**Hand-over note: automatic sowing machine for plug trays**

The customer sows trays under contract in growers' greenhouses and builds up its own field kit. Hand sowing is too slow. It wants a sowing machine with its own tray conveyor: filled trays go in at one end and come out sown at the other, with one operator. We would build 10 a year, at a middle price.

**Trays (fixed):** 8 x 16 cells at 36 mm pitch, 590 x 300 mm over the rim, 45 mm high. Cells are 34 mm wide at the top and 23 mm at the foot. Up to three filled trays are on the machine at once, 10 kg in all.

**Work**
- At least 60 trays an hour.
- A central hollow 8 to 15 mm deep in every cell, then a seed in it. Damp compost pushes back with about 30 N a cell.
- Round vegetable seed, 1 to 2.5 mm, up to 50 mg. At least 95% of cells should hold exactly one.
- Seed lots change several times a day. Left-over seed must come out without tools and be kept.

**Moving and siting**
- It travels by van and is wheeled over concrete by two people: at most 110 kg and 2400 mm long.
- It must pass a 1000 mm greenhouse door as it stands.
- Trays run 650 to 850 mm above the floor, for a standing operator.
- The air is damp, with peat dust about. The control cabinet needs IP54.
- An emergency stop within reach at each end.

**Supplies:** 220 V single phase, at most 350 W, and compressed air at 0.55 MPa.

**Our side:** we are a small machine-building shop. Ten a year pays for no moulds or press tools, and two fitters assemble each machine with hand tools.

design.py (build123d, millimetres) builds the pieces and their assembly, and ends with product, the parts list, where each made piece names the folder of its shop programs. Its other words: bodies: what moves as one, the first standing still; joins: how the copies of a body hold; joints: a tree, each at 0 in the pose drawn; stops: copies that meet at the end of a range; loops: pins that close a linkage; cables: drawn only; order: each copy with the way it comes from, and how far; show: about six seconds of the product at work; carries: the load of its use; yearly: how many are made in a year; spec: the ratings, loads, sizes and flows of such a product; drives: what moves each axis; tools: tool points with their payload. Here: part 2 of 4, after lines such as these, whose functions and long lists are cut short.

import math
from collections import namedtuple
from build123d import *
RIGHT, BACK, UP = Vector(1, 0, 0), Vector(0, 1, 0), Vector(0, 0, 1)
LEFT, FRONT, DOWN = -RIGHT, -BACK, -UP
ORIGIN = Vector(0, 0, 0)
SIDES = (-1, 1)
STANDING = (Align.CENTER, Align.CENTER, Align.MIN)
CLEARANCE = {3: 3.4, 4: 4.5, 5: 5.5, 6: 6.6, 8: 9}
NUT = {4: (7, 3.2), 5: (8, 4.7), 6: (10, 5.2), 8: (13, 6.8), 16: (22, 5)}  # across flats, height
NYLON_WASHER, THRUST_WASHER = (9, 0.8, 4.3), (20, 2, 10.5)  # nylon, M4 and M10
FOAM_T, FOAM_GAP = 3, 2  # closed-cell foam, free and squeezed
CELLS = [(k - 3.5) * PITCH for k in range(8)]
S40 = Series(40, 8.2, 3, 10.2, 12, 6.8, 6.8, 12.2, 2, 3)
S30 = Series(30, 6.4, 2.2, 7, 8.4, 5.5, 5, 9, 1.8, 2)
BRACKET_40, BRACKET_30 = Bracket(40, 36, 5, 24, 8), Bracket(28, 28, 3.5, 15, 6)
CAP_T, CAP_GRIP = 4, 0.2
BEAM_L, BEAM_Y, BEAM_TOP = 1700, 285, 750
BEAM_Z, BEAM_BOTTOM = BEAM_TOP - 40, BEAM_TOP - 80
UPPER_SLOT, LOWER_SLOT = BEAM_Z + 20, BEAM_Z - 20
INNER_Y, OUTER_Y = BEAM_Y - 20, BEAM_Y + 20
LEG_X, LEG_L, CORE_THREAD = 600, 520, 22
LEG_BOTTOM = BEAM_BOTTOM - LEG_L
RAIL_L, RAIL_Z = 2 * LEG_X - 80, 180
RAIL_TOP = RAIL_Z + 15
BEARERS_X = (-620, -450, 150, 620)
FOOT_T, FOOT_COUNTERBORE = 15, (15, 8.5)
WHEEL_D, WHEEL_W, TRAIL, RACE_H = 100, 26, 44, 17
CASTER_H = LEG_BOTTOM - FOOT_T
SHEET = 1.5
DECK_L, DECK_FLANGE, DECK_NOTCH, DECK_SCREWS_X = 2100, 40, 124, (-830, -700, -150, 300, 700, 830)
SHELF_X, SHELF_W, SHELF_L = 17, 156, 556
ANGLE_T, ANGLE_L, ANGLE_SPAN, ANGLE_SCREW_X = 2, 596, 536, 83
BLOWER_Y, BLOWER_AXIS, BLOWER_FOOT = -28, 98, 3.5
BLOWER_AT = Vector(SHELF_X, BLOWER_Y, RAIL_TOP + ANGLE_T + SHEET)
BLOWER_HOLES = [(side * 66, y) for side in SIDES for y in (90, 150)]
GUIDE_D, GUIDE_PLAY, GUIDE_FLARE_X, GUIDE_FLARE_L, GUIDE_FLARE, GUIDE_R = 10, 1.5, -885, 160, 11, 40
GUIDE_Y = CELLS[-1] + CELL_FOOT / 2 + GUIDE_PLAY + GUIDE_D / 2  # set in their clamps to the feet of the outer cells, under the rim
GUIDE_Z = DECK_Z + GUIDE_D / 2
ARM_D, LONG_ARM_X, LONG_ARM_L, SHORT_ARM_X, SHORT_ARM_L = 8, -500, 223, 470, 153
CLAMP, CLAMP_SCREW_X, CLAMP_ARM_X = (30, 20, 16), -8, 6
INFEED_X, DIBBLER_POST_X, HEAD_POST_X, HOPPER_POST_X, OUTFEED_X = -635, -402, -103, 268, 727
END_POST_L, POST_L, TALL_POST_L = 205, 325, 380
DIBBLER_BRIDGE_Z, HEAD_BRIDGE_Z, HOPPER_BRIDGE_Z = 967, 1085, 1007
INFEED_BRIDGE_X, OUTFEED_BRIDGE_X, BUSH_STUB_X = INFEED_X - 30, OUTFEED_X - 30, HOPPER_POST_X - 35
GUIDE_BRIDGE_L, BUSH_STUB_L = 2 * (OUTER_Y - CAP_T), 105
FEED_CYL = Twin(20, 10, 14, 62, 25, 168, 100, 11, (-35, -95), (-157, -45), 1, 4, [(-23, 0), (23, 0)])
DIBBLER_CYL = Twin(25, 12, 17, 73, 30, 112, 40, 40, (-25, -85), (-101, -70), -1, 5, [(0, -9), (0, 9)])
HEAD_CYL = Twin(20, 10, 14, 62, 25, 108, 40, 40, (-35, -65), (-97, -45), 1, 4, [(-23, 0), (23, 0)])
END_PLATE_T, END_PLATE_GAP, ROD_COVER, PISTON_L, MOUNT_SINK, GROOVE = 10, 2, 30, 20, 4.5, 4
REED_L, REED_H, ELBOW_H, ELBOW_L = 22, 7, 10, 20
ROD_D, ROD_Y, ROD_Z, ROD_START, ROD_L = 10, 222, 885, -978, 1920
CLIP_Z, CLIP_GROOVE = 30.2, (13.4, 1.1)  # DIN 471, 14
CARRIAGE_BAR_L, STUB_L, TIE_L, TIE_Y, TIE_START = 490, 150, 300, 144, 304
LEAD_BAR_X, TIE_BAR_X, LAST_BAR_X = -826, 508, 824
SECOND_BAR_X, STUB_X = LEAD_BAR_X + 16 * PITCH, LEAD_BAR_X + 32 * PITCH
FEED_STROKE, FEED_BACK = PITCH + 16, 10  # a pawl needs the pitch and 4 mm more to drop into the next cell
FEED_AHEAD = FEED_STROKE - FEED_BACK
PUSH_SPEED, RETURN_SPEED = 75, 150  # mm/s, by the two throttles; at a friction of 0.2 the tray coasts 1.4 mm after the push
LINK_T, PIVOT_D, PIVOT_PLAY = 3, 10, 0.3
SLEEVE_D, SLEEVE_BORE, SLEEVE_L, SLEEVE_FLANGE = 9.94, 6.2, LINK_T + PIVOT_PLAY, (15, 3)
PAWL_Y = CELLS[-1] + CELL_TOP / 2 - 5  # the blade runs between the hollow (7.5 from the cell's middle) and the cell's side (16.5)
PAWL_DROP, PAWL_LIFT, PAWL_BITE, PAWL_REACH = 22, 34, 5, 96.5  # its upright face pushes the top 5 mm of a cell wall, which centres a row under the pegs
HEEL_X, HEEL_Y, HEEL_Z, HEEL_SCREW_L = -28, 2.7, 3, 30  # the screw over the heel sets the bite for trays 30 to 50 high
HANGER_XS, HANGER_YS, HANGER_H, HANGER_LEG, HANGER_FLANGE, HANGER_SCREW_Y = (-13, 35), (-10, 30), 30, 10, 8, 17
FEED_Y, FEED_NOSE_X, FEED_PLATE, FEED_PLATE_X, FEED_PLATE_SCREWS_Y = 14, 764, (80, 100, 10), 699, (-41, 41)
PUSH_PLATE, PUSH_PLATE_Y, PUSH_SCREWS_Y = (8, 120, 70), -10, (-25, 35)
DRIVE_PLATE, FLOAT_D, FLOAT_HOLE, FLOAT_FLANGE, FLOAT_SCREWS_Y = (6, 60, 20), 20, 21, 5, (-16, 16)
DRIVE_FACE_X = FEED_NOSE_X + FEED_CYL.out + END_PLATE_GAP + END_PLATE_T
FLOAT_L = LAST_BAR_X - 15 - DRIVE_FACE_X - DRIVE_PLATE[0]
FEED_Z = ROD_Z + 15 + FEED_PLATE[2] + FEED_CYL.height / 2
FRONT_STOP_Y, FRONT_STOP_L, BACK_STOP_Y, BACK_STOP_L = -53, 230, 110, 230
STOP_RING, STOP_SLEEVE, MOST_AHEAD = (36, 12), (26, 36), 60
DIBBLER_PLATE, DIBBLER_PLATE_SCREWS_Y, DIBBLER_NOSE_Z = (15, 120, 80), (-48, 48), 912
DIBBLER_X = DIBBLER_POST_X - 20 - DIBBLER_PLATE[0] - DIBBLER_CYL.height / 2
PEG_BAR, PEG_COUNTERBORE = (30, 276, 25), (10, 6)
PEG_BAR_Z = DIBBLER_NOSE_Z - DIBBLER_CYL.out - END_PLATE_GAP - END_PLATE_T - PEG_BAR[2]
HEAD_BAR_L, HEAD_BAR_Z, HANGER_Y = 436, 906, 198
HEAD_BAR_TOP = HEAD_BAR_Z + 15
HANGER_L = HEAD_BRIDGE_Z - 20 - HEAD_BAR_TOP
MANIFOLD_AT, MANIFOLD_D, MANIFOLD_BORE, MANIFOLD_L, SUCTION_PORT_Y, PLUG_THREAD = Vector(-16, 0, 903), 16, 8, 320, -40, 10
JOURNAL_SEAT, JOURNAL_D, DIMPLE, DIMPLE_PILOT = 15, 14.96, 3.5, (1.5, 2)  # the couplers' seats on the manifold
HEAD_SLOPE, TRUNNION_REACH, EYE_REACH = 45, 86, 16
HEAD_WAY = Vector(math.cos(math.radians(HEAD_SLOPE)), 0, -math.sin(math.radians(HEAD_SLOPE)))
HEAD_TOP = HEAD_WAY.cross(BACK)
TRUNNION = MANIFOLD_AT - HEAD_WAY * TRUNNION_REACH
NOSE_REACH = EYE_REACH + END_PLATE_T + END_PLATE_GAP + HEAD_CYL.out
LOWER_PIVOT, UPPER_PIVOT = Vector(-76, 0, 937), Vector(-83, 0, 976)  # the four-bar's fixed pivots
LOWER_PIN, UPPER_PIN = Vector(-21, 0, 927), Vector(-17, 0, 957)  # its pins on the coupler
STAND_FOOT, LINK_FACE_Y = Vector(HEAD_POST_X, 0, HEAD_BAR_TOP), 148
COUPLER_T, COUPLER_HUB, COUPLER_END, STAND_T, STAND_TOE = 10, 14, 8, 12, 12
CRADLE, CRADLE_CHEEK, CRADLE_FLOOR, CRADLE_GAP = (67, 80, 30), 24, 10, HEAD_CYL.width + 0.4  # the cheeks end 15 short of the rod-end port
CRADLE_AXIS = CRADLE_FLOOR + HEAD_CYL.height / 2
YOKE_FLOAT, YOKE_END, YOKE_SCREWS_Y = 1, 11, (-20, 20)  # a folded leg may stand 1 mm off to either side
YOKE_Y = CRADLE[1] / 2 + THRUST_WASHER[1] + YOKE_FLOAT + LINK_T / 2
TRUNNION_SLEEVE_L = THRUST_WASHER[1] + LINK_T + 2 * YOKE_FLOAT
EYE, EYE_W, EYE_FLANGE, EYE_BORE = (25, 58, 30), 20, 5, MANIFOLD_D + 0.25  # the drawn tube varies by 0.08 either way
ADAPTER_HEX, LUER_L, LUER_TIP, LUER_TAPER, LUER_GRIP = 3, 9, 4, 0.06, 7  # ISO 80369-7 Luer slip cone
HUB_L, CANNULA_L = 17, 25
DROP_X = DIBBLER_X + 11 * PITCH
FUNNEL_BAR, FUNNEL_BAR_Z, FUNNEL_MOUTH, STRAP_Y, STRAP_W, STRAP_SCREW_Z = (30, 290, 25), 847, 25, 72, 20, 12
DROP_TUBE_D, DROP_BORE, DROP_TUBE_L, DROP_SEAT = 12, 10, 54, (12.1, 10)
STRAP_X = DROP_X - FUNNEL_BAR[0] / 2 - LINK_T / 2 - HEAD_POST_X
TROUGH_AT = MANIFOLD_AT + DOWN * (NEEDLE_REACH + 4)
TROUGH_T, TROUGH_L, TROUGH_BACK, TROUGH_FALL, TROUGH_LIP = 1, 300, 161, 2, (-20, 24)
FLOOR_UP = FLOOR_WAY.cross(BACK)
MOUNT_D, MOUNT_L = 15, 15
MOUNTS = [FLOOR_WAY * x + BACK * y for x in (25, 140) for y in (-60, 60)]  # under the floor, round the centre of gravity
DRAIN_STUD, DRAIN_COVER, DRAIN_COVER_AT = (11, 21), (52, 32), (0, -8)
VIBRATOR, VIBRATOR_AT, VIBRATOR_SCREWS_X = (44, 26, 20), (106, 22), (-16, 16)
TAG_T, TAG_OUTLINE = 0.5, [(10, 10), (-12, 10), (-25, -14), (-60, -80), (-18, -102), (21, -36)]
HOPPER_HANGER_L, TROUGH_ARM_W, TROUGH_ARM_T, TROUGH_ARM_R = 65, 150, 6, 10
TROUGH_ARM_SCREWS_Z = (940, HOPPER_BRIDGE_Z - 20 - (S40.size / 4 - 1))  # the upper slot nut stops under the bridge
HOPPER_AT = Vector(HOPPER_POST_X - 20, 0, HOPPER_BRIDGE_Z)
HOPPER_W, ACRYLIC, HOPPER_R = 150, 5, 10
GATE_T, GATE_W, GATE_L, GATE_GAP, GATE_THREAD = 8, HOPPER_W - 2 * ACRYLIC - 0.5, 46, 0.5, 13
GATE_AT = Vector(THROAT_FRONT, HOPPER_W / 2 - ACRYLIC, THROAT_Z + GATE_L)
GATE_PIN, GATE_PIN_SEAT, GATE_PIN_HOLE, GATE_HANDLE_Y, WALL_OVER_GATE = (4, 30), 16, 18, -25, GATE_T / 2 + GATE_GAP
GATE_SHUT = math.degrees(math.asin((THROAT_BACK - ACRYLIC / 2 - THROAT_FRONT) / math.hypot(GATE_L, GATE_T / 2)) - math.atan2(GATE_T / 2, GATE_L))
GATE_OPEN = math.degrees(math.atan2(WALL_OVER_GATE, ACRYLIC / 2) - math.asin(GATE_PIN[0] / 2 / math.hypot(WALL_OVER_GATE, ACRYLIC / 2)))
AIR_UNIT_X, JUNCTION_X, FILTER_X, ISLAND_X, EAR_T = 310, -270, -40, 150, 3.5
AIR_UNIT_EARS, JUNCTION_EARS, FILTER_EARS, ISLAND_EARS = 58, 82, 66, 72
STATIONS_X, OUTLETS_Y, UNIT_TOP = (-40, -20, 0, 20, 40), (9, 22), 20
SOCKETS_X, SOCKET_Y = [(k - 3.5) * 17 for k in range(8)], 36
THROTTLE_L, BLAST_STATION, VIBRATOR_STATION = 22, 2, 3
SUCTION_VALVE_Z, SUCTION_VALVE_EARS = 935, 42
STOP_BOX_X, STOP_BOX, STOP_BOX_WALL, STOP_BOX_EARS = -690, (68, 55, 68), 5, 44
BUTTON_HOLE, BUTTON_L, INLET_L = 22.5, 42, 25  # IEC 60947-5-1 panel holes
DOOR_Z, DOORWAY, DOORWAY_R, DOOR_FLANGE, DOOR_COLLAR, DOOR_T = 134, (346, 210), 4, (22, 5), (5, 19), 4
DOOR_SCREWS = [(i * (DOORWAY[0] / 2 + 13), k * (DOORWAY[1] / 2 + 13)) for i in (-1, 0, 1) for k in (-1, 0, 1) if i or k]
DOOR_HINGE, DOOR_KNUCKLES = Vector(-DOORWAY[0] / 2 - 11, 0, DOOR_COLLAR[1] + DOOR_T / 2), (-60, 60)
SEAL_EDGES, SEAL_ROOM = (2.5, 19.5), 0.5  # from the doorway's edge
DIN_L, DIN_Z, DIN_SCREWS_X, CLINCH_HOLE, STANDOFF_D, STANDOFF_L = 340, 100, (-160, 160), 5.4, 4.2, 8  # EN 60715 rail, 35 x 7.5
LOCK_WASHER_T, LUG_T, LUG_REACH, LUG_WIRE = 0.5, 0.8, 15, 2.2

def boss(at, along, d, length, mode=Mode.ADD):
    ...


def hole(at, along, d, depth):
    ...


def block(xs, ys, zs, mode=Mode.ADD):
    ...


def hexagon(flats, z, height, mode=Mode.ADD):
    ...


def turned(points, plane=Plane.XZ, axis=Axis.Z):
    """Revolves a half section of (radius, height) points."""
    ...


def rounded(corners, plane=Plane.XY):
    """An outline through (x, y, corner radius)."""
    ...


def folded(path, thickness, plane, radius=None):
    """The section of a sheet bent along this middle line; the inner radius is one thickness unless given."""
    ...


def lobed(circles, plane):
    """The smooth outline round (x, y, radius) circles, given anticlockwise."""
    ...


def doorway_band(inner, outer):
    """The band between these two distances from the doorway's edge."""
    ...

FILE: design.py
def corner_bracket(size):
    """Its legs run along x and z from the corner, with a gusset at each side."""
    with BuildPart() as bracket:
        with BuildSketch(Plane.XZ):
            Polygon((0, 0), (size.leg, 0), (size.leg, size.wall), (size.wall, size.leg), (0, size.leg), align=None)
        extrude(amount=size.width / 2, both=True)
        block((size.wall, size.leg), (3 - size.width / 2, size.width / 2 - 3), (size.wall, size.leg), Mode.SUBTRACT)
        hole((size.hole, 0, 0), UP, CLEARANCE[size.screw], size.wall)
        hole((0, 0, size.hole), RIGHT, CLEARANCE[size.screw], size.wall)
    return bracket.part


def end_cap(series, cores=(0,)):
    with BuildPart() as cap:
        with BuildSketch():
            RectangleRounded(series.size * len(cores), series.size, series.corner)
        extrude(amount=CAP_T)
        chamfer(cap.edges().group_by(Axis.Z)[-1], 1)
        for x in cores:
            boss((x, 0, 0), DOWN, series.core + CAP_GRIP, 8)
        chamfer(cap.edges().group_by(Axis.Z)[0], 0.6)
    return cap.part


# ---------------------------------------------------------------- bought: casters and blower

def make_caster_stem():
    """The seat under the foot plate is at z = 0; the king pin is riveted under the fork's crown."""
    with BuildPart() as stem:
        turned([(0, FOOT_T), (6, FOOT_T), (6, -7), (24, -7), (30, -12), (30, -RACE_H), (8, -RACE_H), (8, -RACE_H - 10.1), (12, -RACE_H - 10.1), (12, -RACE_H - 13), (0, -RACE_H - 13)])
        hexagon(22, -7, 7)
    return stem.part


def make_caster_fork():
    axle, crown = WHEEL_D / 2 - CASTER_H, -RACE_H - 10
    with BuildPart() as fork:
        extrude(lobed([(26, crown, 0), (-26, crown, 0), (TRAIL - 22, axle + 12, 16), (TRAIL, axle, 13)], Plane.XZ), 19, both=True)
        block((-40, 80), (-16, 16), (crown, -CASTER_H), Mode.SUBTRACT)
        turned([(8.05, -RACE_H), (30, -RACE_H), (33, -RACE_H - 3), (33, crown), (8.05, crown)])
        boss((TRAIL, -19, axle), BACK, 10, 38)
        for side in SIDES:
            boss((TRAIL, side * 19, axle), BACK * side, 15, 6)
        extrude(folded([(-22, crown + 1), (-42, crown + 1), (-54, crown - 8), (-72, crown - 8)], 2.5, Plane.XZ), 14, both=True)  # brake pedal
    return fork.part


def make_caster_wheel():
    with BuildPart() as wheel:
        Cylinder(WHEEL_D / 2, WHEEL_W)
        fillet(wheel.edges().filter_by(GeomType.CIRCLE), 8)
        for side in SIDES:
            hole((0, 0, side * WHEEL_W / 2), DOWN * side, 72, 6)
        Cylinder(14, 31.6)
        Hole(5.05)
    return wheel.part


def make_ring_blower():
    """The fan cover's face is at y = 0, the foot at z = 0."""
    axis = Axis((0, 0, BLOWER_AXIS), BACK)
    with BuildPart() as blower:
        half = [(0, 0, 0), (72, 0, 24), (72, 68, 0), (57, 68, 0), (57, 175, 0), (96, 175, 22), (96, 240, 22), (55, 240, 8), (45, 228, 0), (0, 228, 0)]
        revolve(rounded(half, Plane.XY.offset(BLOWER_AXIS)).faces(), axis)
        with BuildSketch(Plane((0, 68, BLOWER_AXIS), z_dir=BACK)), PolarLocations(60, 24):  # cooling fins
            Rectangle(10, 3)
        extrude(amount=100)
        with BuildSketch(Plane((0, 0, BLOWER_AXIS), z_dir=BACK)):  # fan grille
            for radius in (46, 36, 26, 16):
                Circle(radius)
                Circle(radius - 5, mode=Mode.SUBTRACT)
            for angle in (45, 135):
                Rectangle(100, 6, rotation=angle, mode=Mode.SUBTRACT)
        extrude(amount=14, mode=Mode.SUBTRACT)
        block((-77, 77), (75, 165), (0, BLOWER_FOOT))
        block((-40, 40), (80, 160), (0, 60))
        block((-35, 35), (85, 155), (BLOWER_AXIS + 45, BLOWER_AXIS + 100))  # terminal box
        for x in (-45, 45):  # suction and exhaust stubs
            boss((x, 225, 45), BACK, 34, 40)
            hole((x, 265, 45), FRONT, 20, 25)
        for x, y in BLOWER_HOLES:
            hole((x, y, 0), UP, CLEARANCE[8], BLOWER_FOOT)
    return blower.part


# ---------------------------------------------------------------- bought: pneumatics

def twin_barrel(c):
    wall, tail = c.port_side * c.width / 2, -ROD_COVER - PISTON_L - c.stroke
    with BuildPart() as barrel:
        Box(c.length, c.width, c.height, align=(Align.MAX, Align.CENTER, Align.CENTER))
        chamfer(barrel.edges().filter_by(Axis.X), 1)
        for side in SIDES:
            hole((0, side * c.spread, 0), LEFT, c.rod + 0.06, ROD_COVER)
            hole((-ROD_COVER, side * c.spread, 0), LEFT, c.bore, PISTON_L + c.stroke)
            hole((tail, side * c.spread, 0), LEFT, c.rod, 10)
            block((-c.length, 0), (side * (c.width / 2 - 2), side * (c.width / 2 - 2 - GROOVE)), (c.height / 2 - GROOVE, c.height / 2), Mode.SUBTRACT)
        for x in c.mounts:
            hole((x, 0, c.height / 2), DOWN, CLEARANCE[4], c.height)
            hole((x, 0, c.height / 2), DOWN, 7.5, MOUNT_SINK)
            hole((x, -wall, 0), BACK * c.port_side, CLEARANCE[4], 5)  # for mounting on its side
        for x in c.ports:
            with BuildSketch(Plane((x, -wall, 0), z_dir=BACK * c.port_side)):  # the plugs in the unused ports
                Circle(4.5)
                Circle(3.7, mode=Mode.SUBTRACT)
                RegularPolygon(1.25, 6, major_radius=False)
            extrude(amount=1.5, mode=Mode.SUBTRACT)
            hole((x, wall, 0), FRONT * c.port_side, 5, 5)
        gallery = wall - c.port_side * 4  # the drillings from the ports to both bores
        hole((c.ports[1], gallery, 0), RIGHT, 1.6, -c.ports[1] - ROD_COVER)
        for x in (c.ports[0], -ROD_COVER - 2):
            hole((x, gallery + c.port_side, 0), FRONT * c.port_side, 2, c.width / 2 + c.spread)
    return barrel.part


def twin_rods(c):
    plate = c.out + END_PLATE_GAP
    piston = c.out - c.stroke - ROD_COVER
    with BuildPart() as rods:
        block((plate, plate + END_PLATE_T), (1 - c.width / 2, c.width / 2 - 1), (0.5 - c.height / 2, c.height / 2 - 0.5))
        for side in SIDES:
            boss((piston, side * c.spread, 0), RIGHT, c.rod, plate - piston)
            boss((piston, side * c.spread, 0), LEFT, c.bore - 0.06, PISTON_L)
        for y, z in c.plate_holes:
            hole((plate, y, z), RIGHT, c.plate_screw, END_PLATE_T)
    return rods.part


def make_floating_joint():
    """Its flange seats at z = 0."""
    with BuildPart() as joint:
        with BuildSketch():
            SlotCenterToCenter(FLOAT_D, FLOAT_D + 2)
        extrude(amount=-FLOAT_FLANGE)
        boss(ORIGIN, UP, FLOAT_D, FLOAT_L - 3)
        hexagon(10, FLOAT_L - 3, 3)
        boss((0, 0, FLOAT_L), UP, 6, DRIVE_PLATE[0] - 0.5)
        for y in FLOAT_SCREWS_Y:
            hole((y, 0, 0), DOWN, CLEARANCE[4], FLOAT_FLANGE)
    return joint.part


def make_reed_switch():
    with BuildPart() as switch:
        Box(REED_L, GROOVE, REED_H, align=STANDING)
        chamfer(switch.edges().filter_by(Axis.Y).group_by(Axis.Z)[-1], 1.5)
    return switch.part


def make_throttle_elbow():
    with BuildPart() as elbow:
        turned([(0, -4), (2.5, -4), (2.5, 0), (4.5, 0), (4.5, 3), (6, 3), (6, 17), (2, 17), (2, 21), (3.5, 21), (3.5, 25), (0, 25)])
        boss((0, 0, ELBOW_H), RIGHT, 10.5, ELBOW_L)
        hole((ELBOW_L, 0, ELBOW_H), LEFT, 6, 12)
        hole((ELBOW_L, 0, ELBOW_H), LEFT, 2, ELBOW_L)
        hole((0, 0, -4), UP, 2.5, ELBOW_H + 6)
    return elbow.part


def make_hose_fitting():
    with BuildPart() as fitting:
        turned([(2, -6), (3, -6), (3, 0), (6, 0), (6, 4), (7.5, 6), (7.5, 20), (5, 20), (5, 8), (2, 6)])
    return fitting.part


def make_manifold_plug():
    with BuildPart() as plug:
        turned([(0, -8), (5, -8), (5, 0), (7, 0), (7, 3), (0, 3)])
        hexagon(5, -2, 5, Mode.SUBTRACT)
    return plug.part


def make_luer_adapter():
    with BuildPart() as adapter:
        hexagon(8, 0, ADAPTER_HEX)
        boss(ORIGIN, DOWN, 5, 4)
        with Locations((0, 0, ADAPTER_HEX)):
            Cone((LUER_TIP + LUER_TAPER * LUER_L) / 2, LUER_TIP / 2, LUER_L, align=STANDING)
        Hole(1)
    return adapter.part


def make_needle():
    mouth, tip = (LUER_TIP + LUER_TAPER * LUER_GRIP) / 2, HUB_L + CANNULA_L
    with BuildPart() as needle:
        turned([(mouth, 0), (3.8, 0), (3.8, 1.5), (3, 1.5), (2.8, 11), (1.5, HUB_L), (0.65, HUB_L), (0.65, tip), (0.4, tip), (0.4, 12), (LUER_TIP / 2, 9), (LUER_TIP / 2, LUER_GRIP)])
    return needle.part


def make_rubber_mount():
    with BuildPart() as mount:
        Cylinder(MOUNT_D / 2, MOUNT_L, align=STANDING)
        hole(ORIGIN, UP, 4, 6)
        hole((0, 0, MOUNT_L), DOWN, 4, 6)
    return mount.part


def make_vibrator():
    """The face on the trough is at y = 0."""
    with BuildPart() as vibrator:
        Box(*VIBRATOR, align=(Align.CENTER, Align.MAX, Align.CENTER))
        fillet(vibrator.edges().filter_by(Axis.Z).group_by(Axis.Y)[0], 12)
        for x in VIBRATOR_SCREWS_X:
            hole((x, 0, 0), FRONT, 4, 9)
        hole((0, -VIBRATOR[1] / 2, VIBRATOR[2] / 2), DOWN, 6, 6)
        boss((0, -VIBRATOR[1] / 2, -VIBRATOR[2] / 2), DOWN, 10, 8)  # silencer
    return vibrator.part


def mounting_strip(ears):
    """The strip on a unit's back, at y = 0, with a screw hole at each end."""
    block((-ears - 8, ears + 8), (0, EAR_T), (-12, 12))
    for side in SIDES:
        hole((side * ears, 0, 0), BACK, CLEARANCE[6], EAR_T)


def make_valve_island():
    with BuildPart() as island:
        mounting_strip(ISLAND_EARS)
        block((-60, 60), (0, 31), (-75, UNIT_TOP))
        for x in STATIONS_X:
            block((x - 9, x + 9), (31, 58), (-45, 10))
            block((x - 8, x + 8), (31, 54), (-75, -45))  # coil
            for y in OUTLETS_Y:
                hole((x, y, UNIT_TOP), DOWN, 10 if (x, y) == (STATIONS_X[VIBRATOR_STATION], OUTLETS_Y[1]) else 6, 10)
        hole((60, 18, -30), LEFT, 8, 10)
    return island.part


def stem_throttle(d):
    """Its stem goes into a push-in outlet of this size, and it takes a tube of the same."""
    with BuildPart() as throttle:
        turned([(1, -10), (d / 2, -10), (d / 2, 0), (d / 2 + 3, 0), (d / 2 + 3, THROTTLE_L), (d / 2, THROTTLE_L), (d / 2, THROTTLE_L - 10), (1, THROTTLE_L - 10)])
        boss((0, 2, 7), BACK, 6, 20)
        boss((0, 22, 7), BACK, 10, 8)  # knob
    return throttle.part


def make_blanking_plug():
    with BuildPart() as plug:
        turned([(0, -10), (3, -10), (3, 0), (4, 0), (4, 10), (0, 10)])
    return plug.part


def make_air_unit():
    with BuildPart() as unit:
        mounting_strip(AIR_UNIT_EARS)
        block((-46, 46), (0, 46), (-50, -8))
        boss((22, 24, -8), UP, 30, 30)  # regulator knob
        boss((22, 24, -50), DOWN, 36, 70)  # filter bowl
        boss((22, 24, -120), DOWN, 10, 12)
        boss((22, 46, -29), BACK, 40, 20)  # gauge
        block((-38, -10), (10, 38), (-90, -50))  # dump valve coil
        boss((-24, 46, -29), BACK, 12, 14)  # soft-start needle
        boss((46, 18, -30), RIGHT, 12, 25)  # plug for the shop's air line
        hole((71, 18, -30), LEFT, 7, 25)
        hole((-46, 18, -30), RIGHT, 8, 10)
    return unit.part


def make_suction_filter():
    with BuildPart() as unit:
        mounting_strip(FILTER_EARS)
        block((-35, 35), (0, 70), (-25, 10))
        boss((0, 35, -25), DOWN, 64, 90)  # bowl
        boss((0, 35, -115), DOWN, 28, 20)
        hole((0, 35, -135), UP, 20, 20)
        boss((0, 70, -8), BACK, 32, 18)  # gauge
        boss((35, 50, -8), RIGHT, 20, 20)  # bleed valve
        hole((0, 52, 10), DOWN, 10, 12)
    return unit.part


def make_suction_valve():
    """Its strip runs up the post, along x."""
    with BuildPart() as valve:
        mounting_strip(SUCTION_VALVE_EARS)
        block((-30, 30), (0, 42), (-18, 18))
        block((-24, 24), (42, 84), (-16, 16))  # coil
        hole((30, 24, 0), LEFT, 10, 12)
        hole((-15, 24, 18), DOWN, 10, 12)
        hole((15, 24, 18), DOWN, 6, 10)
    return valve.part


# ---------------------------------------------------------------- bought: electrics

def make_tray_sensor():
    """On its foot, looking along +y."""
    with BuildPart() as sensor:
        block((-10, 24), (-12, 12), (0, EAR_T))
        block((10, 24), (-12, 12), (0, 36))
        hole(ORIGIN, UP, CLEARANCE[6], EAR_T)
        for z in (20, 29):
            boss((17, 12, z), BACK, 7, 1)
    return sensor.part


def make_junction_block():
    with BuildPart() as junction:
        mounting_strip(JUNCTION_EARS)
        block((-72, 72), (0, 46), (-15, 12))
        for x in SOCKETS_X:
            boss((x, SOCKET_Y, 12), UP, 10, UNIT_TOP - 12)
    return junction.part


def make_din_rail():
    with BuildPart() as rail:
        extrude(folded([(7, -17.5), (7, -13), (0.5, -13), (0.5, 13), (7, 13), (7, 17.5)], 1, Plane.YZ, 0.8), DIN_L / 2, both=True)
        for x in DIN_SCREWS_X:
            hole((x, 0, 0), BACK, CLEARANCE[4], 1)
    return rail.part


def rail_unit(size, poles):
    """A case that clips over the top-hat rail, with a row of terminal screws above and below its nose."""
    width, height, depth = size
    across = (-width / 2, width / 2)
    with BuildPart() as unit:
        block(across, (4, depth - 18), (-height / 2, height / 2))
        block(across, (4, depth), (-22.5, 22.5))
        block(across, (4, 7.5), (-17, 17), Mode.SUBTRACT)
        block(across, (6.5, 7.5), (-17.5, 17.5), Mode.SUBTRACT)
        with Locations(Plane.XZ.offset(18 - depth)), GridLocations(width / poles, height - 18, poles, 2):
            Cylinder(2.5, 5, align=STANDING, mode=Mode.SUBTRACT)
    return unit.part


def make_cable_gland():
    with BuildPart() as gland:
        turned([(0, -8), (8, -8), (8, 3.5), (7.6, 3.5), (7.6, 5.5), (10.6, 5.5), (10.6, 19), (7.6, 25), (0, 25)])
        hexagon(19, 0, 3.5)
        Hole(4.5)
    return gland.part


def ring_lug(d):
    """Its crimp barrel points along x."""
    with BuildPart() as lug:
        Cylinder(d / 2 + 2.2, LUG_T, align=STANDING)
        block((0, 9), (-1.5, 1.5), (0, LUG_T))
        boss((LUG_REACH, 0, LUG_WIRE), LEFT, 4, 8)
        hole((LUG_REACH, 0, LUG_WIRE), LEFT, 2.5, 5)
        hole(ORIGIN, UP, d + 0.3, LUG_T)
    return lug.part


def make_mains_inlet():
    with BuildPart() as inlet:
        turned([(0, -INLET_L), (11, -INLET_L), (11, 0), (16, 0), (16, 4), (13, 4), (13, 22), (10, 22), (10, 6), (0, 6)])
        with Locations((0, 0, 6)), PolarLocations(5, 3):
            Cylinder(1.25, 12, align=STANDING)
    return inlet.part


def make_main_switch():
    with BuildPart() as switch:
        Box(48, 48, 8, align=STANDING)
        fillet(switch.edges().filter_by(Axis.Z), 4)
        boss(ORIGIN, DOWN, 22, BUTTON_L)
        boss(ORIGIN, UP, 36, 14)
        Box(8, 40, 28, align=STANDING)
    return switch.part


def panel_button(head_d, head_h):
    with BuildPart() as button:
        turned([(0, -BUTTON_L), (11, -BUTTON_L), (11, 0), (14.5, 0), (14.5, 7), (9, 7), (9, head_h - 8), (head_d / 2, head_h - 8), (head_d / 2, head_h - 3), (head_d / 2 - 4, head_h), (0, head_h)])
    return button.part


def make_stop_box():
    _, depth, height = STOP_BOX
    with BuildPart() as box:
        Box(*STOP_BOX, align=(Align.CENTER, Align.MIN, Align.CENTER))
        fillet(box.edges().filter_by(Axis.Y), 6)
        mounting_strip(STOP_BOX_EARS)
        with Locations((0, depth / 2, 0)):
            Box(*(size - 2 * STOP_BOX_WALL for size in STOP_BOX), mode=Mode.SUBTRACT)
        hole((0, depth, 0), FRONT, 22, STOP_BOX_WALL)
        boss((0, depth / 2, -height / 2), DOWN, 18, 16)
        hole((0, depth / 2, 0), DOWN, 5.2, height)
    return box.part


def make_door_frame():
    """Its back is at z = 0, with a groove for the seal."""
    with BuildPart() as frame:
        extrude(doorway_band(0, DOOR_FLANGE[0]), DOOR_FLANGE[1])
        extrude(doorway_band(0, DOOR_COLLAR[0]), DOOR_COLLAR[1])
        extrude(doorway_band(SEAL_EDGES[0] - SEAL_ROOM, SEAL_EDGES[1] + SEAL_ROOM), FOAM_GAP, mode=Mode.SUBTRACT)
        for x, y in DOOR_SCREWS:
            hole((x, y, 0), UP, CLEARANCE[4], DOOR_FLANGE[1])
        for y in DOOR_KNUCKLES:
            for side in SIDES:
                block((DOOR_HINGE.X - 3.5, DOOR_HINGE.X + 3.5), (y + side * 10.2, y + side * 16), (DOOR_FLANGE[1], DOOR_HINGE.Z + 3.5))
            boss(DOOR_HINGE + BACK * (y - 16), BACK, 3, 32)
    return frame.part


def make_door():
    with BuildPart() as door:
        with BuildSketch(Plane.XY.offset(DOOR_COLLAR[1])):
            RectangleRounded(DOORWAY[0] + 2 * DOOR_COLLAR[0], DOORWAY[1] + 2 * DOOR_COLLAR[0], DOORWAY_R)
        extrude(amount=DOOR_T)
        for y in DOOR_KNUCKLES:
            block((DOOR_HINGE.X, 0), (y - 10, y + 10), (DOOR_COLLAR[1], DOOR_COLLAR[1] + DOOR_T))
            boss(DOOR_HINGE + BACK * (y - 10), BACK, 8, 20)
            hole(DOOR_HINGE + BACK * (y - 10), BACK, 3.2, 20)
        latch = Vector(DOORWAY[0] / 2 - 16, 0, DOOR_COLLAR[1] + DOOR_T)
        boss(latch, UP, 24, 5)
        hole(latch + UP * 5, DOWN, 10, 4)  # for the key
    return door.part


# ---------------------------------------------------------------- where each copy stands, in the order of assembly

PLACES, BODIES, ORDER, JOINS, JOINTS, LOOPS, STOPS, DRIVES = {}, {"frame": []}, [], [], [], [], [], []
Bar = namedtuple("Bar", "name series along length body steps nuts")


def stand(at, z=UP, x=None):
    return Plane(at, x_dir=x, z_dir=z).location


def new_copy(piece, place, body):
    PLACES.setdefault(piece, []).append(place)
    name = f"{piece}-{len(PLACES[piece])}"
    BODIES.setdefault(body, []).append(name)
    return name


def step(names, way, travel, steps=ORDER):
    steps.append({"put": names, "from": way, "travel": travel} if steps else {"put": names})


def put(piece, place, way=UP, travel=40, body="frame", steps=ORDER):
    name = new_copy(piece, place, body)
    step([name], way, travel, steps)
    return name


def bench(name, way, travel, steps=ORDER):
    """A group that is built aside and comes in from this way; gives the list of its steps."""
    group = {"group": name, "steps": []}
    steps.append(group)
    step([f"@{name}"], way, travel, steps)
    return group["steps"]


def profile(piece, series, length, start, along, way=UP, travel=60, x=RIGHT, body="frame", onto=ORDER):
    """A profile; its slot nuts are slid in from the end before it is fitted."""
    name, nuts = new_copy(piece, stand(start, along, x), body), []
    steps = bench(f"{name} loaded", way, travel, onto)
    step([name], way, 0, steps)
    step(nuts, along, length + 20, steps)
    return Bar(name, series, along, length, body, steps, nuts)


def screw(piece, at, out, body="frame", steps=ORDER):
    return put(piece, stand(at, out), out, int(piece.rpartition("x")[2]) + 24, body, steps)


def and_before(*moves):
    """The last step's way in has these moves further out."""
    last = ORDER[-1]
    last["path"] = [last.pop("from") * last.pop("travel"), *moves]


def slot_screw(bar, at, out, grip, piece=None, steps=ORDER):
    """A screw through this grip into a nut in the slot at this point; unless named, the longer M6 that clears the slot's floor."""
    piece = piece or ("Screw M6x16" if grip + bar.series.size / 2 - bar.series.floor > 16.5 else "Screw M6x12")
    nut = f"Slot nut {bar.series.size} {piece.split()[-1][:2]}"
    bar.nuts.append(new_copy(nut, stand(Vector(at) - out * bar.series.lip, out, bar.along), bar.body))
    return screw(piece, Vector(at) + out * grip, out, bar.body, steps)


def corner(at, first, first_way, second, second_way, steps=ORDER):
    """A bracket whose legs run these ways on the two profiles."""
    large = first.series is second.series is S40
    size, piece, bolt = (BRACKET_40, "Bracket 40", "Screw M8x16") if large else (BRACKET_30, "Bracket 30", None)
    put(piece, stand(at, second_way, first_way), (first_way + second_way).normalized(), 30, first.body, steps)
    slot_screw(first, Vector(at) + first_way * size.hole, second_way, size.wall, bolt, steps)
    slot_screw(second, Vector(at) + second_way * size.hole, first_way, size.wall, bolt, steps)


def cap(piece, bar, at, out, x=RIGHT):
    JOINS.append([put(piece, stand(at, out, x), out, 12, steps=bar.steps), bar.name, "press"])


def pivot(at, out, body, steps=ORDER, sleeve="Pivot sleeve", length=SLEEVE_L, bolt="Screw M6x16"):
    """A flanged sleeve screwed tight to this face, with threadlocker; a 3 mm plate turns on it."""
    put(sleeve, stand(at + out * length, -out), out, 40, body, steps)
    screw(bolt, at + out * (length + SLEEVE_FLANGE[1]), out, body, steps)


def hinge(name, on, at, axis=FRONT, **more):
    JOINTS.append({"name": name, "type": "hinge", "on": on, "moves": name, "at": at, "axis": axis, **more})


def cross_member(x, z, way=UP, travel=60):
    return profile("Cross member", S40, 2 * INNER_Y, (x, -INNER_Y, z), BACK, way, travel)


def lay_frame():
    beams, legs, rails = {}, {}, {}
    for side in SIDES:
        y = side * BEAM_Y
        beams[side] = profile("Side beam", S40, BEAM_L, (-BEAM_L / 2, y, BEAM_Z), RIGHT, BACK * side, x=UP)
        if side < 0:
            bearers = {x: cross_member(x, UPPER_SLOT) for x in BEARERS_X}
        for x, bearer in bearers.items():
            for end in SIDES if x in BEARERS_X[::3] else (1,):
                corner((x + end * 20, side * INNER_Y, UPPER_SLOT), beams[side], RIGHT * end, bearer, FRONT * side)
    for side in SIDES:
        y = side * BEAM_Y
        for end in SIDES:  # the heads of the leg screws slide along the beam's bottom slot
            leg = legs[end, side] = profile("Leg", S40, LEG_L, (end * LEG_X, y, LEG_BOTTOM), UP, RIGHT * end, BEAM_L / 2 - LEG_X + 50)
            put("Foot plate", stand((end * LEG_X, y, LEG_BOTTOM), DOWN, RIGHT), DOWN, steps=leg.steps)
            for x in (end * LEG_X - 20, end * LEG_X + 20):
                screw("Button screw M8x20", (x, y, BEAM_BOTTOM + S40.lip), UP, steps=leg.steps)
                screw("Screw M8x25", (x, y, CASTER_H + FOOT_COUNTERBORE[1]), DOWN, steps=leg.steps)
            corner((end * RAIL_L / 2, y, BEAM_BOTTOM), beams[side], LEFT * end, leg, DOWN)
            JOINS.append([put("Beam cap", stand((end * BEAM_L / 2, y, BEAM_Z), RIGHT * end, UP), RIGHT * end), beams[side].name, "press"])
        rails[side] = profile("Long rail", S30, RAIL_L, (-RAIL_L / 2, y, RAIL_Z), RIGHT, BACK * side, x=UP)
        for end in SIDES:
            corner((end * RAIL_L / 2, y, RAIL_TOP), rails[side], LEFT * end, legs[end, side], UP)
    for end in SIDES:
        x = end * (LEG_X - 20)
        short_rail = profile("Short rail", S30, 2 * INNER_Y, (x, -INNER_Y, RAIL_Z), BACK)
        for side in SIDES:
            corner((x, side * INNER_Y, RAIL_TOP), short_rail, FRONT * side, legs[end, side], UP)
    return beams, rails


def lay_casters():
    for k, (x, y) in enumerate([(end * LEG_X, side * BEAM_Y) for end in SIDES for side in SIDES], 1):
        seat, axle = Vector(x, y, CASTER_H), Vector(x + TRAIL, y, WHEEL_D / 2)
        step([new_copy("Caster stem", Pos(seat), "frame"), new_copy("Caster fork", Pos(seat), f"swivel {k}"), new_copy("Caster wheel", stand(axle, BACK), f"wheel {k}")], DOWN, 30)
        hinge(f"swivel {k}", "frame", seat + DOWN * (RACE_H + 5), UP)
        hinge(f"wheel {k}", f"swivel {k}", axle, BACK)


def lay_blower(rails):
    for end in SIDES:
        put("Shelf angle", stand((SHELF_X, 0, RAIL_TOP), UP, RIGHT * end), UP, 70)
        for side in SIDES:
            slot_screw(rails[side], (SHELF_X + end * ANGLE_SCREW_X, side * BEAM_Y, RAIL_TOP), UP, ANGLE_T, "Button screw M6x10")
    put("Shelf", Pos(SHELF_X, 0, BLOWER_AT.Z - SHEET / 2))
    put("Ring blower", Pos(BLOWER_AT))
    for x, y in BLOWER_HOLES:
        screw("Screw M8x20", BLOWER_AT + Vector(x, y, -SHEET - ANGLE_T), DOWN)
        put("Lock nut M8", Pos(BLOWER_AT + Vector(x, y, BLOWER_FOOT)), UP, 15)


def lay_deck(beams):
    put("Deck", Pos(0, 0, BEAM_TOP), UP, 60)
    for side in SIDES:
        for x in DECK_SCREWS_X:
            slot_screw(beams[side], (x, side * INNER_Y, UPPER_SLOT), FRONT * side, SHEET)
    for side in SIDES:
        steps, arms = bench(f"tray guide {side + 2}", UP, 40), (("Long arm", LONG_ARM_X), ("Short arm", SHORT_ARM_X))
        guide = put("Tray guide", stand((0, side * GUIDE_Y, GUIDE_Z), UP * side, RIGHT), steps=steps)
        for piece, x in arms:  # TIG welds
            JOINS.append([put(piece, stand((x, side * (GUIDE_Y + GUIDE_D / 2), GUIDE_Z), BACK * side), BACK * side, steps=steps), guide, "weld"])
        for _, x in arms:
            seat = Vector(x - CLAMP_ARM_X, side * BEAM_Y, BEAM_TOP)
            put("Guide clamp", Pos(seat), BACK * side, 120, steps=steps)
            slot_screw(beams[side], seat + RIGHT * CLAMP_SCREW_X, UP, CLAMP[2], "Screw M6x25")
            screw("Set screw M5x6", (x, side * BEAM_Y, GUIDE_Z + ARM_D / 2 + 6), UP)


def raise_posts(beams, piece, series, length, x, bracket_sides):
    posts = {}
    for side in SIDES:
        foot = Vector(x, side * BEAM_Y, BEAM_TOP)
        posts[side] = profile(piece, series, length, foot, UP)
        cap(f"Cap {series.size}", posts[side], foot + UP * length, UP)
        for way in bracket_sides:
            corner(foot + way * series.size / 2, beams[side], way, posts[side], UP)
    return posts


def span_posts(posts, x, z, bracket_way):
    bridge = cross_member(x, z, LEFT, 45)
    for side in SIDES:
        corner(Vector(x, side * INNER_Y, z) + bracket_way * 20, bridge, FRONT * side, posts[side], bracket_way)
    return bridge


def bushed_bar(piece, length, x, sides, way, travel):
    """A fixed bar that guides the carriage rods on these sides."""
    bar = profile(piece, S30, length, (x, sides[0] * GUIDE_BRIDGE_L / 2, ROD_Z), FRONT * sides[0], way, travel)
    for side in sides:
        bush = put("Rod bush", stand((x - 15, side * ROD_Y, ROD_Z), RIGHT), LEFT, 40, steps=bar.steps)
        JOINS.append([bush, bar.name, "press"])
        JOINS.append([put("Circlip", stand((x - 15 + CLIP_Z, side * ROD_Y, ROD_Z), RIGHT), RIGHT, 10, steps=bar.steps), bush, "snap"])
        cap("Cap 30", bar, (x, side * GUIDE_BRIDGE_L / 2, ROD_Z), BACK * side)
    return bar


def hang_on_posts(bar, x, posts, sides=SIDES):
    for side in sides:
        corner((x + 15, side * BEAM_Y, ROD_Z + 15), bar, LEFT, posts[side], UP)


def off_rods(x, way):
    """How far a bar at x slides until it leaves the carriage rods."""
    return (ROD_START + ROD_L - x if way.X > 0 else x - ROD_START) + 25


def thread_bar(x, way, sides=SIDES):
    piece, length = ("Carriage bar", CARRIAGE_BAR_L) if len(sides) == 2 else ("Stub bar", STUB_L)
    bar = profile(piece, S30, length, (x, sides[0] * CARRIAGE_BAR_L / 2, ROD_Z), FRONT * sides[0], way, off_rods(x, way), body="carriage")
    for side in sides:
        screw("Set screw M6x16", (x, side * (ROD_Y + ROD_D / 2 + 16), ROD_Z), BACK * side, "carriage")
    return bar


def hang_pawl(bar, x, side):
    name = f"pawl {len(PLACES.get('Pawl', [])) + 1}"
    seat = Vector(x, side * PAWL_Y + SLEEVE_L / 2, ROD_Z - 15)
    axis = Vector(x, side * PAWL_Y, seat.Z - PAWL_DROP)
    steps = bench(f"{name} hanger", DOWN, 50, bar.steps)
    hanger = put("Pawl hanger", stand(seat, DOWN, LEFT), body="carriage", steps=steps)
    over_heel = seat + Vector(HEEL_X, -HEEL_Y, 0)
    put("Nut M5", Pos(over_heel), UP, 10, "carriage", steps)
    heel_screw = screw("Set screw M5x30", over_heel + UP * (HEEL_Z + HEEL_SCREW_L - PAWL_DROP), UP, "carriage", steps)
    slot_screw(bar, seat + BACK * HANGER_SCREW_Y, DOWN, HANGER_FLANGE, steps=bar.steps)
    pawl = put("Pawl", stand(axis, FRONT, RIGHT), FRONT, 15, name)
    pivot(seat + DOWN * PAWL_DROP, FRONT, "carriage")
    hinge(name, "carriage", axis, range=[0, PAWL_LIFT], holds_by="load")  # the cell wall lifts it, and it falls back
    STOPS.extend({"joint": name, "at": at, "between": [pawl, stop]} for at, stop in ((0, heel_screw), (PAWL_LIFT, hanger)))

def lay_carriage(beams, hopper_posts):
    for side in SIDES:
        stub = bushed_bar("Bush stub", BUSH_STUB_L, BUSH_STUB_X, (side,), LEFT, 40)
        hang_on_posts(stub, BUSH_STUB_X, hopper_posts, (side,))
        put("Carriage rod", stand((ROD_START, side * ROD_Y, ROD_Z), RIGHT), LEFT, off_rods(BUSH_STUB_X, RIGHT), "carriage")
    second = thread_bar(SECOND_BAR_X, LEFT)
    infeed = bushed_bar("Infeed bridge", GUIDE_BRIDGE_L, INFEED_BRIDGE_X, SIDES, LEFT, off_rods(INFEED_BRIDGE_X, LEFT))
    hang_on_posts(infeed, INFEED_BRIDGE_X, raise_posts(beams, "End post", S30, END_POST_L, INFEED_X, [LEFT]))
    lead = thread_bar(LEAD_BAR_X, LEFT)
    stubs = {side: thread_bar(STUB_X, RIGHT, (side,)) for side in SIDES}
    middle = thread_bar(TIE_BAR_X, RIGHT)
    outfeed = bushed_bar("Outfeed bridge", GUIDE_BRIDGE_L, OUTFEED_BRIDGE_X, SIDES, RIGHT, off_rods(OUTFEED_BRIDGE_X, RIGHT))
    hang_on_posts(outfeed, OUTFEED_BRIDGE_X, raise_posts(beams, "End post", S30, END_POST_L, OUTFEED_X, [LEFT, RIGHT]))
    last = thread_bar(LAST_BAR_X, RIGHT)
    for side in SIDES:
        tie = profile("Tie bar", S30, TIE_L, (TIE_START, side * TIE_Y, ROD_Z + 30), RIGHT, x=UP, body="carriage")
        for x, bar in ((STUB_X, stubs[side]), (TIE_BAR_X, middle)):
            corner((x, side * TIE_Y - 15, ROD_Z + 15), bar, FRONT, tie, UP)
        for x, bar in ((LEAD_BAR_X, lead), (SECOND_BAR_X, second), (STUB_X, stubs[side]), (LAST_BAR_X, last)):
            hang_pawl(bar, x, side)
    JOINTS.append({"name": "feed", "type": "slide", "on": "frame", "moves": "carriage", "at": (OUTFEED_BRIDGE_X, -ROD_Y, ROD_Z), "axis": RIGHT, "range": [-FEED_BACK, FEED_AHEAD]})
    lay_back_stop(lead, infeed)
    return outfeed, last


def lay_back_stop(lead, bridge):
    """The sleeve behind the bridge ends the return stroke; the one before it limits the longest stroke."""
    def on_rod(x):
        return Vector(x, BACK_STOP_Y, ROD_Z)

    face, length = LEAD_BAR_X + 15, STOP_SLEEVE[1]
    lead.nuts.append(new_copy("Slot nut 30 M6", stand(on_rod(face - S30.lip), RIGHT, BACK), "carriage"))
    put("Back stop rod", stand(on_rod(face - 8 + BACK_STOP_L), RIGHT), RIGHT, 10, "carriage", lead.steps)
    limit = INFEED_BRIDGE_X - 15 - MOST_AHEAD - length
    for piece, x in (("Nut M6", face), ("Nut M6", limit - NUT[6][1]), ("Stop sleeve", limit)):
        put(piece, stand(on_rod(x), RIGHT), RIGHT, BACK_STOP_L, "carriage", lead.steps)
    sleeve = put("Stop sleeve", stand(on_rod(INFEED_BRIDGE_X + 15 + FEED_BACK), RIGHT), RIGHT, 60, "carriage")
    put("Nut M6", stand(on_rod(INFEED_BRIDGE_X + 15 + FEED_BACK + length), RIGHT), RIGHT, 25, "carriage")
    STOPS.append({"joint": "feed", "at": -FEED_BACK, "between": [sleeve, bridge.name]})


Leads = namedtuple("Leads", "ports switches")


def fit_cylinder(name, c, plane, bodies, elbow_ways, speed, steps=ORDER, ends=None, aside=None):
    """A cylinder with its screws, throttles, and a reed switch at each end of the travel in use; gives the places where tubes and leads start."""
    place, top, out, body = plane.location, plane.z_dir, plane.y_dir * c.port_side, bodies[0]
    pair = [new_copy(f"{name} barrel", place, body), new_copy(f"{name} rods", place, bodies[1])]
    step(pair, top, 40, steps if aside is None else aside)
    for x in c.mounts:
        screw(f"Screw M4x{c.height + 5}", plane.from_local_coords((x, 0, c.height / 2 - MOUNT_SINK)), top, body, steps)
    leads = Leads([], [])
    for x, way in zip(c.ports, elbow_ways):
        port = plane.from_local_coords((x, c.port_side * c.width / 2, 0))
        put("Throttle elbow", stand(port, out, way), out, 8, body, steps)
        leads.ports.append((body, port + out * ELBOW_H + way * ELBOW_L, way))
    for side, extension in zip(SIDES, ends or (0, c.stroke)):
        seat = plane.from_local_coords((extension - c.stroke - ROD_COVER - PISTON_L / 2, side * (c.width / 2 - 2 - GROOVE / 2), c.height / 2 - GROOVE))
        JOINS.append([put("Reed switch", stand(seat, top, plane.x_dir), top, 8, body, steps), pair[0], "clamp"])
        leads.switches.append((body, seat + top * REED_H, top))
    area = math.pi / 2 * c.bore ** 2  # both pistons; rated is the return stroke at 0.5 MPa, peak the outward one
    DRIVES.append({"joint": name.lower(), "by": pair, "rated": round(0.5 * (area - math.pi / 2 * c.rod ** 2)), "peak": round(0.5 * area), "speed": speed, "brake": False})
    return leads


def lay_feed_drive(bridge, last):
    """The stops lie off the cylinder's axis, so full thrust dips the last bar by 1.8 mm and 1 degree. The floating joint takes that up and spares the cylinder's rods."""
    def on_rod(x):
        return Vector(x, FRONT_STOP_Y, ROD_Z)

    face = LAST_BAR_X - 15
    put("Push plate", Pos(face, 0, ROD_Z), LEFT, 10, "carriage", last.steps)
    for y in PUSH_SCREWS_Y:
        slot_screw(last, (face, y, ROD_Z), LEFT, PUSH_PLATE[0], "Screw M6x16", last.steps)
    put("Front stop rod", stand(on_rod(face - FRONT_STOP_L), LEFT), LEFT, 10, "carriage", last.steps)
    put("Nut M8", stand(on_rod(face - PUSH_PLATE[0]), LEFT), LEFT, FRONT_STOP_L, "carriage", last.steps)
    stop = OUTFEED_BRIDGE_X - 15 - FEED_AHEAD
    ring = put("Stop ring", stand(on_rod(stop), LEFT), LEFT, 65, "carriage")
    for k in range(2):
        put("Nut M8", stand(on_rod(stop - STOP_RING[1] - k * NUT[8][1]), LEFT), LEFT, 55, "carriage")
    STOPS.append({"joint": "feed", "at": FEED_AHEAD, "between": [ring, bridge.name]})
    put("Feed plate", Pos(FEED_PLATE_X, FEED_Y, ROD_Z + 15))
    for y in FEED_PLATE_SCREWS_Y:
        slot_screw(bridge, (OUTFEED_BRIDGE_X, FEED_Y + y, ROD_Z + 15), UP, FEED_PLATE[2], "Screw M6x18")
    steps, drive = bench("feed cylinder", UP, 40), Vector(DRIVE_FACE_X, FEED_Y, FEED_Z)
    plane, ends = Plane((FEED_NOSE_X, FEED_Y, FEED_Z), RIGHT, UP), (FEED_CYL.out - FEED_BACK, FEED_CYL.out + FEED_AHEAD)
    leads = fit_cylinder("Feed", FEED_CYL, plane, ("frame", "carriage"), (Vector(2, 0, 1).normalized(), UP), RETURN_SPEED, ends=ends, aside=steps)
    put("Drive plate", Pos(drive), RIGHT, 10, "carriage", steps)
    for y, _ in FEED_CYL.plate_holes:
        screw("Button screw M4x12", drive + Vector(DRIVE_PLATE[0], y, 0), RIGHT, "carriage", steps)
    put("Floating joint", stand((face, FEED_Y, FEED_Z), LEFT, BACK), RIGHT, 30, "carriage")
    for y in FLOAT_SCREWS_Y:
        screw("Button screw M4x12", (face + FLOAT_FLANGE, FEED_Y + y, FEED_Z), RIGHT, "carriage")
    return leads


def lay_dibbler(bridge):
    face = Vector(DIBBLER_POST_X - 20, 0, DIBBLER_BRIDGE_Z)
    put("Dibbler plate", Pos(face), LEFT)
    for y in DIBBLER_PLATE_SCREWS_Y:
        slot_screw(bridge, face + BACK * y, LEFT, DIBBLER_PLATE[0], "Screw M8x25")
    nose = Vector(DIBBLER_X, 0, DIBBLER_NOSE_Z)
    leads = fit_cylinder("Dibbler", DIBBLER_CYL, Plane(nose, DOWN, LEFT), ("frame", "dibbler"), (UP, Vector(-1, 0, 1).normalized()), 130)
    steps = bench("peg row", DOWN, 15)
    put("Peg bar", Pos(DIBBLER_X, 0, PEG_BAR_Z), body="dibbler", steps=steps)
    for y in CELLS:
        put("Peg", stand((DIBBLER_X, y, PEG_BAR_Z), DOWN), DOWN, 10, "dibbler", steps)
        screw("Screw M5x30", (DIBBLER_X, y, PEG_BAR_Z + PEG_BAR[2] - PEG_COUNTERBORE[1]), UP, "dibbler", steps)
    for _, x in DIBBLER_CYL.plate_holes:
        screw("Screw M5x35", (DIBBLER_X + x, 0, PEG_BAR_Z), DOWN, "dibbler")
    JOINTS.append({"name": "dibbler", "type": "slide", "on": "frame", "moves": "dibbler", "at": nose + BACK * DIBBLER_CYL.spread, "axis": UP, "range": [0, DIBBLER_CYL.stroke]})
    return leads


def lay_head_bar(bridge):
    hangers = {}
    for side in SIDES:
        hanger = hangers[side] = profile("Head hanger", S40, HANGER_L, (HEAD_POST_X, side * HANGER_Y, HEAD_BAR_TOP), UP, RIGHT)
        corner((HEAD_POST_X, side * (HANGER_Y - 20), HEAD_BRIDGE_Z - 20), bridge, FRONT * side, hanger, DOWN)
    bar, under = profile("Head bar", S30, HEAD_BAR_L, (HEAD_POST_X, -HEAD_BAR_L / 2, HEAD_BAR_Z), BACK, LEFT, 86), HEAD_BAR_Z - 15
    and_before(UP * 320)
    put("Cylinder yoke", Pos(STAND_FOOT), steps=bar.steps)
    for y in YOKE_SCREWS_Y:
        slot_screw(bar, STAND_FOOT + BACK * y, UP, LINK_T, steps=bar.steps)
    for side in SIDES:
        put("Funnel strap", Pos(HEAD_POST_X, side * STRAP_Y, under), DOWN, steps=bar.steps)
        slot_screw(bar, (HEAD_POST_X, side * STRAP_Y, under), DOWN, LINK_T, steps=bar.steps)
    funnels = put("Funnel bar", Pos(DROP_X, 0, FUNNEL_BAR_Z), RIGHT, steps=bar.steps)
    for y in CELLS:
        JOINS.append([put("Drop tube", stand((DROP_X, y, FUNNEL_BAR_Z + DROP_SEAT[1]), DOWN), DOWN, 15, steps=bar.steps), funnels, "glue"])
    for side in SIDES:
        screw("Screw M5x12", (HEAD_POST_X + STRAP_X - LINK_T / 2, side * STRAP_Y, FUNNEL_BAR_Z + STRAP_SCREW_Z), LEFT, steps=bar.steps)
        corner(STAND_FOOT + BACK * side * (HANGER_Y - 20), bar, FRONT * side, hangers[side], UP)
    return bar


def lay_head(bar):
    """Adapters, plugs and hose fitting go into the manifold with anaerobic thread sealant."""
    steps, nose = bench("needle head", UP, 20), MANIFOLD_AT - HEAD_WAY * NOSE_REACH
    and_before(RIGHT * 90, UP * 300)
    put("Cradle", stand(TRUNNION - HEAD_TOP * CRADLE_AXIS, HEAD_TOP, HEAD_WAY), body="trunnion", steps=steps)
    leads = fit_cylinder("Head", HEAD_CYL, Plane(nose, HEAD_WAY, HEAD_TOP), ("trunnion", "head rods"), (HEAD_TOP, HEAD_TOP), 80, steps)
    seat = MANIFOLD_AT - HEAD_WAY * EYE_REACH
    put("Rod eye", stand(seat, HEAD_WAY, HEAD_TOP), HEAD_WAY, 10, "head rods", steps)
    for y, _ in HEAD_CYL.plate_holes:
        screw("Button screw M4x12", seat + HEAD_WAY * EYE_FLANGE + BACK * y, HEAD_WAY, "head rods", steps)
    put("Manifold", Pos(MANIFOLD_AT), FRONT, MANIFOLD_L / 2 + 40, "needle bar", steps)
    for y in CELLS:
        port = MANIFOLD_AT + Vector(0, y, -MANIFOLD_D / 2)
        adapter = put("Luer adapter", stand(port, DOWN), DOWN, 6, "needle bar", steps)
        JOINS.append([put("Needle", stand(port + DOWN * (ADAPTER_HEX + LUER_L - LUER_GRIP), DOWN), DOWN, 10, "needle bar", steps), adapter, "press"])
    put("Hose fitting", Pos(MANIFOLD_AT + Vector(0, SUCTION_PORT_Y, MANIFOLD_D / 2)), UP, 6, "needle bar", steps)
    for side, word in zip(SIDES, ("near", "far")):
        out = BACK * side
        face, plate = out * LINK_FACE_Y, out * (LINK_FACE_Y + SLEEVE_L / 2)
        hub, foot = MANIFOLD_AT + face - out * COUPLER_T / 2, STAND_FOOT + face - out * STAND_T / 2
        put("Coupler", stand(hub, FRONT, RIGHT), out, 25, "needle bar", steps)
        screw("Cone screw M5x8", hub + RIGHT * ((JOURNAL_D - DIMPLE) / 2 + 0.6 + 8), RIGHT, "needle bar", steps)
        put("Manifold plug", stand(MANIFOLD_AT + out * MANIFOLD_L / 2, out), out, 10, "needle bar", steps)
        links = (("Lower link", f"{word} lower link", LOWER_PIVOT, LOWER_PIN), ("Upper link", f"{word} upper link", UPPER_PIVOT, UPPER_PIN))
        for piece, body, fixed, pin in links:
            put(piece, stand(fixed + plate, FRONT, pin - fixed), out, 10, body, steps)
            pivot(pin + face, out, "needle bar", steps)
            hinge(body, "frame", fixed + plate)
            if body == "near lower link":
                hinge("needle bar", body, pin + plate)
            else:
                LOOPS.append({"between": [body, "needle bar"], "at": pin + plate, "axis": FRONT})
        put("Pivot stand", stand(foot, FRONT, RIGHT), LEFT, 40, steps=steps)
        for _, _, fixed, _ in links:
            pivot(fixed + face, out, "frame", steps)
        slot_screw(bar, foot, UP, STAND_TOE, "Screw M6x20")
        and_before(LEFT * 70)
        put("Thrust washer", stand(TRUNNION + out * CRADLE[1] / 2, out), HEAD_WAY, 25, "trunnion")
        pivot(TRUNNION + out * CRADLE[1] / 2, out, "trunnion", sleeve="Trunnion sleeve", length=TRUNNION_SLEEVE_L, bolt="Screw M6x18")
    hinge("trunnion", "frame", TRUNNION + FRONT * YOKE_Y)
    JOINTS.append({"name": "head", "type": "slide", "on": "trunnion", "moves": "head rods", "at": nose + BACK * HEAD_CYL.spread, "axis": -HEAD_WAY, "range": [0, HEAD_CYL.stroke]})
    LOOPS.append({"between": ["head rods", "needle bar"], "at": MANIFOLD_AT, "axis": FRONT})
    return leads


VIBRATOR_SEAT = TROUGH_AT + Vector(VIBRATOR_AT[0], -TROUGH_L / 2 - TROUGH_T, VIBRATOR_AT[1])
VIBRATOR_PORT = VIBRATOR_SEAT + Vector(0, -VIBRATOR[1] / 2, VIBRATOR[2] / 2)


def lay_trough(bridge):
    """The arm is pushed up to its stop, which leaves 3.5 mm under the needles and under the throat. The screws that shake get threadlocker."""
    under = HOPPER_BRIDGE_Z - 20
    hanger = profile("Hopper hanger", S40, HOPPER_HANGER_L, (HOPPER_POST_X, 0, under - HOPPER_HANGER_L), UP, DOWN, onto=bridge.steps)
    corner((HOPPER_POST_X, 20, under), bridge, BACK, hanger, DOWN, bridge.steps)
    steps = bench("trough", LEFT, 10)
    and_before(UP * 260)
    trough = put("Trough", Pos(TROUGH_AT), steps=steps)
    JOINS.extend([put("Mount stud", stand(TROUGH_AT + seat + FLOOR_UP * TROUGH_T / 2, -FLOOR_UP), FLOOR_UP, 10, steps=steps), trough, "press"] for seat in MOUNTS)  # flush inside
    ends = [put(piece, stand(TROUGH_AT + BACK * side * (TROUGH_L + TROUGH_T) / 2, FRONT, RIGHT), BACK * side, steps=steps) for side, piece in zip(SIDES, ("Vibrator end", "Trough end"))]
    JOINS.extend([plate, trough, "weld"] for plate in ends)  # TIG welds
    drain = TROUGH_AT + Vector(DRAIN_STUD[0], TROUGH_L / 2, DRAIN_STUD[1])
    JOINS.append([put("Stud", stand(drain, BACK), FRONT, 15, steps=steps), ends[1], "press"])
    put("Drain cover", stand(drain + BACK * (TROUGH_T + SHEET / 2), FRONT, RIGHT), BACK, 15, steps=steps)
    put("Knurled nut", stand(drain + BACK * (TROUGH_T + SHEET), BACK), BACK, 15, steps=steps)
    vibrator = put("Vibrator", Pos(VIBRATOR_SEAT), FRONT, steps=steps)
    for x in VIBRATOR_SCREWS_X:
        screw("Button screw M4x8", VIBRATOR_SEAT + Vector(x, TROUGH_T, 0), BACK, steps=steps)
    seats = [TROUGH_AT + seat - FLOOR_UP * TROUGH_T / 2 for seat in MOUNTS]
    for seat in seats:
        put("Rubber mount", stand(seat, -FLOOR_UP), -FLOOR_UP, 10, steps=steps)
    put("Trough arm", Pos(TROUGH_AT), -FLOOR_UP, 20, steps=steps)
    for seat in seats:
        screw("Button screw M4x10", seat - FLOOR_UP * (MOUNT_L + TROUGH_ARM_T), -FLOOR_UP, steps=steps)
    for z in TROUGH_ARM_SCREWS_Z:
        slot_screw(hanger, (HOPPER_POST_X - 20, 0, z), LEFT, TROUGH_ARM_T)
    JOINS.append([put("Hose tag", Pos(VIBRATOR_PORT + UP * TAG_T / 2), FRONT, 80), vibrator, "glue"])
    put("Hose fitting", Pos(VIBRATOR_PORT))


def fit_gate(front, back, clamped_side, steps):
    """The gate sets the level of the seed, and with it the depth of the needles; a thumb screw clamps it to the operator's side of the hopper."""
    at = HOPPER_AT + GATE_AT
    gate = put("Hopper gate", Pos(at), DOWN, 55, "gate", steps)
    pin = put("Gate pin", stand(at + FRONT * (GATE_W - GATE_PIN_SEAT), FRONT), FRONT, 30, "gate", steps)
    handle = put("Gate pin", stand(at + Vector(GATE_T / 2, GATE_HANDLE_Y, 0), LEFT), LEFT, 15, "gate", steps)
    JOINS.extend([name, gate, "press"] for name in (pin, handle))
    put("Nylon washer", stand(at + BACK * ACRYLIC, BACK), BACK, 10, "gate", steps)
    put("Thumb screw", stand(at + BACK * (ACRYLIC + NYLON_WASHER[1]), BACK), BACK, 25, "gate", steps)
    hinge("gate", "frame", at + BACK * ACRYLIC / 2, range=[-GATE_OPEN, GATE_SHUT], holds_by=[gate, clamped_side])
    STOPS.extend([{"joint": "gate", "at": -GATE_OPEN, "between": [handle, front]}, {"joint": "gate", "at": GATE_SHUT, "between": [gate, back]}])


def bolt_acrylic(seat, out, grip):
    """A screw through bracket and wall; the lock nut on its nylon washer is only run up snug."""
    inside = seat - out * grip
    screw("Button screw M4x16", seat, out)
    put("Nylon washer", stand(inside, -out), -out, 12)
    put("Lock nut M4", stand(inside - out * NYLON_WASHER[1], -out), -out, 12)
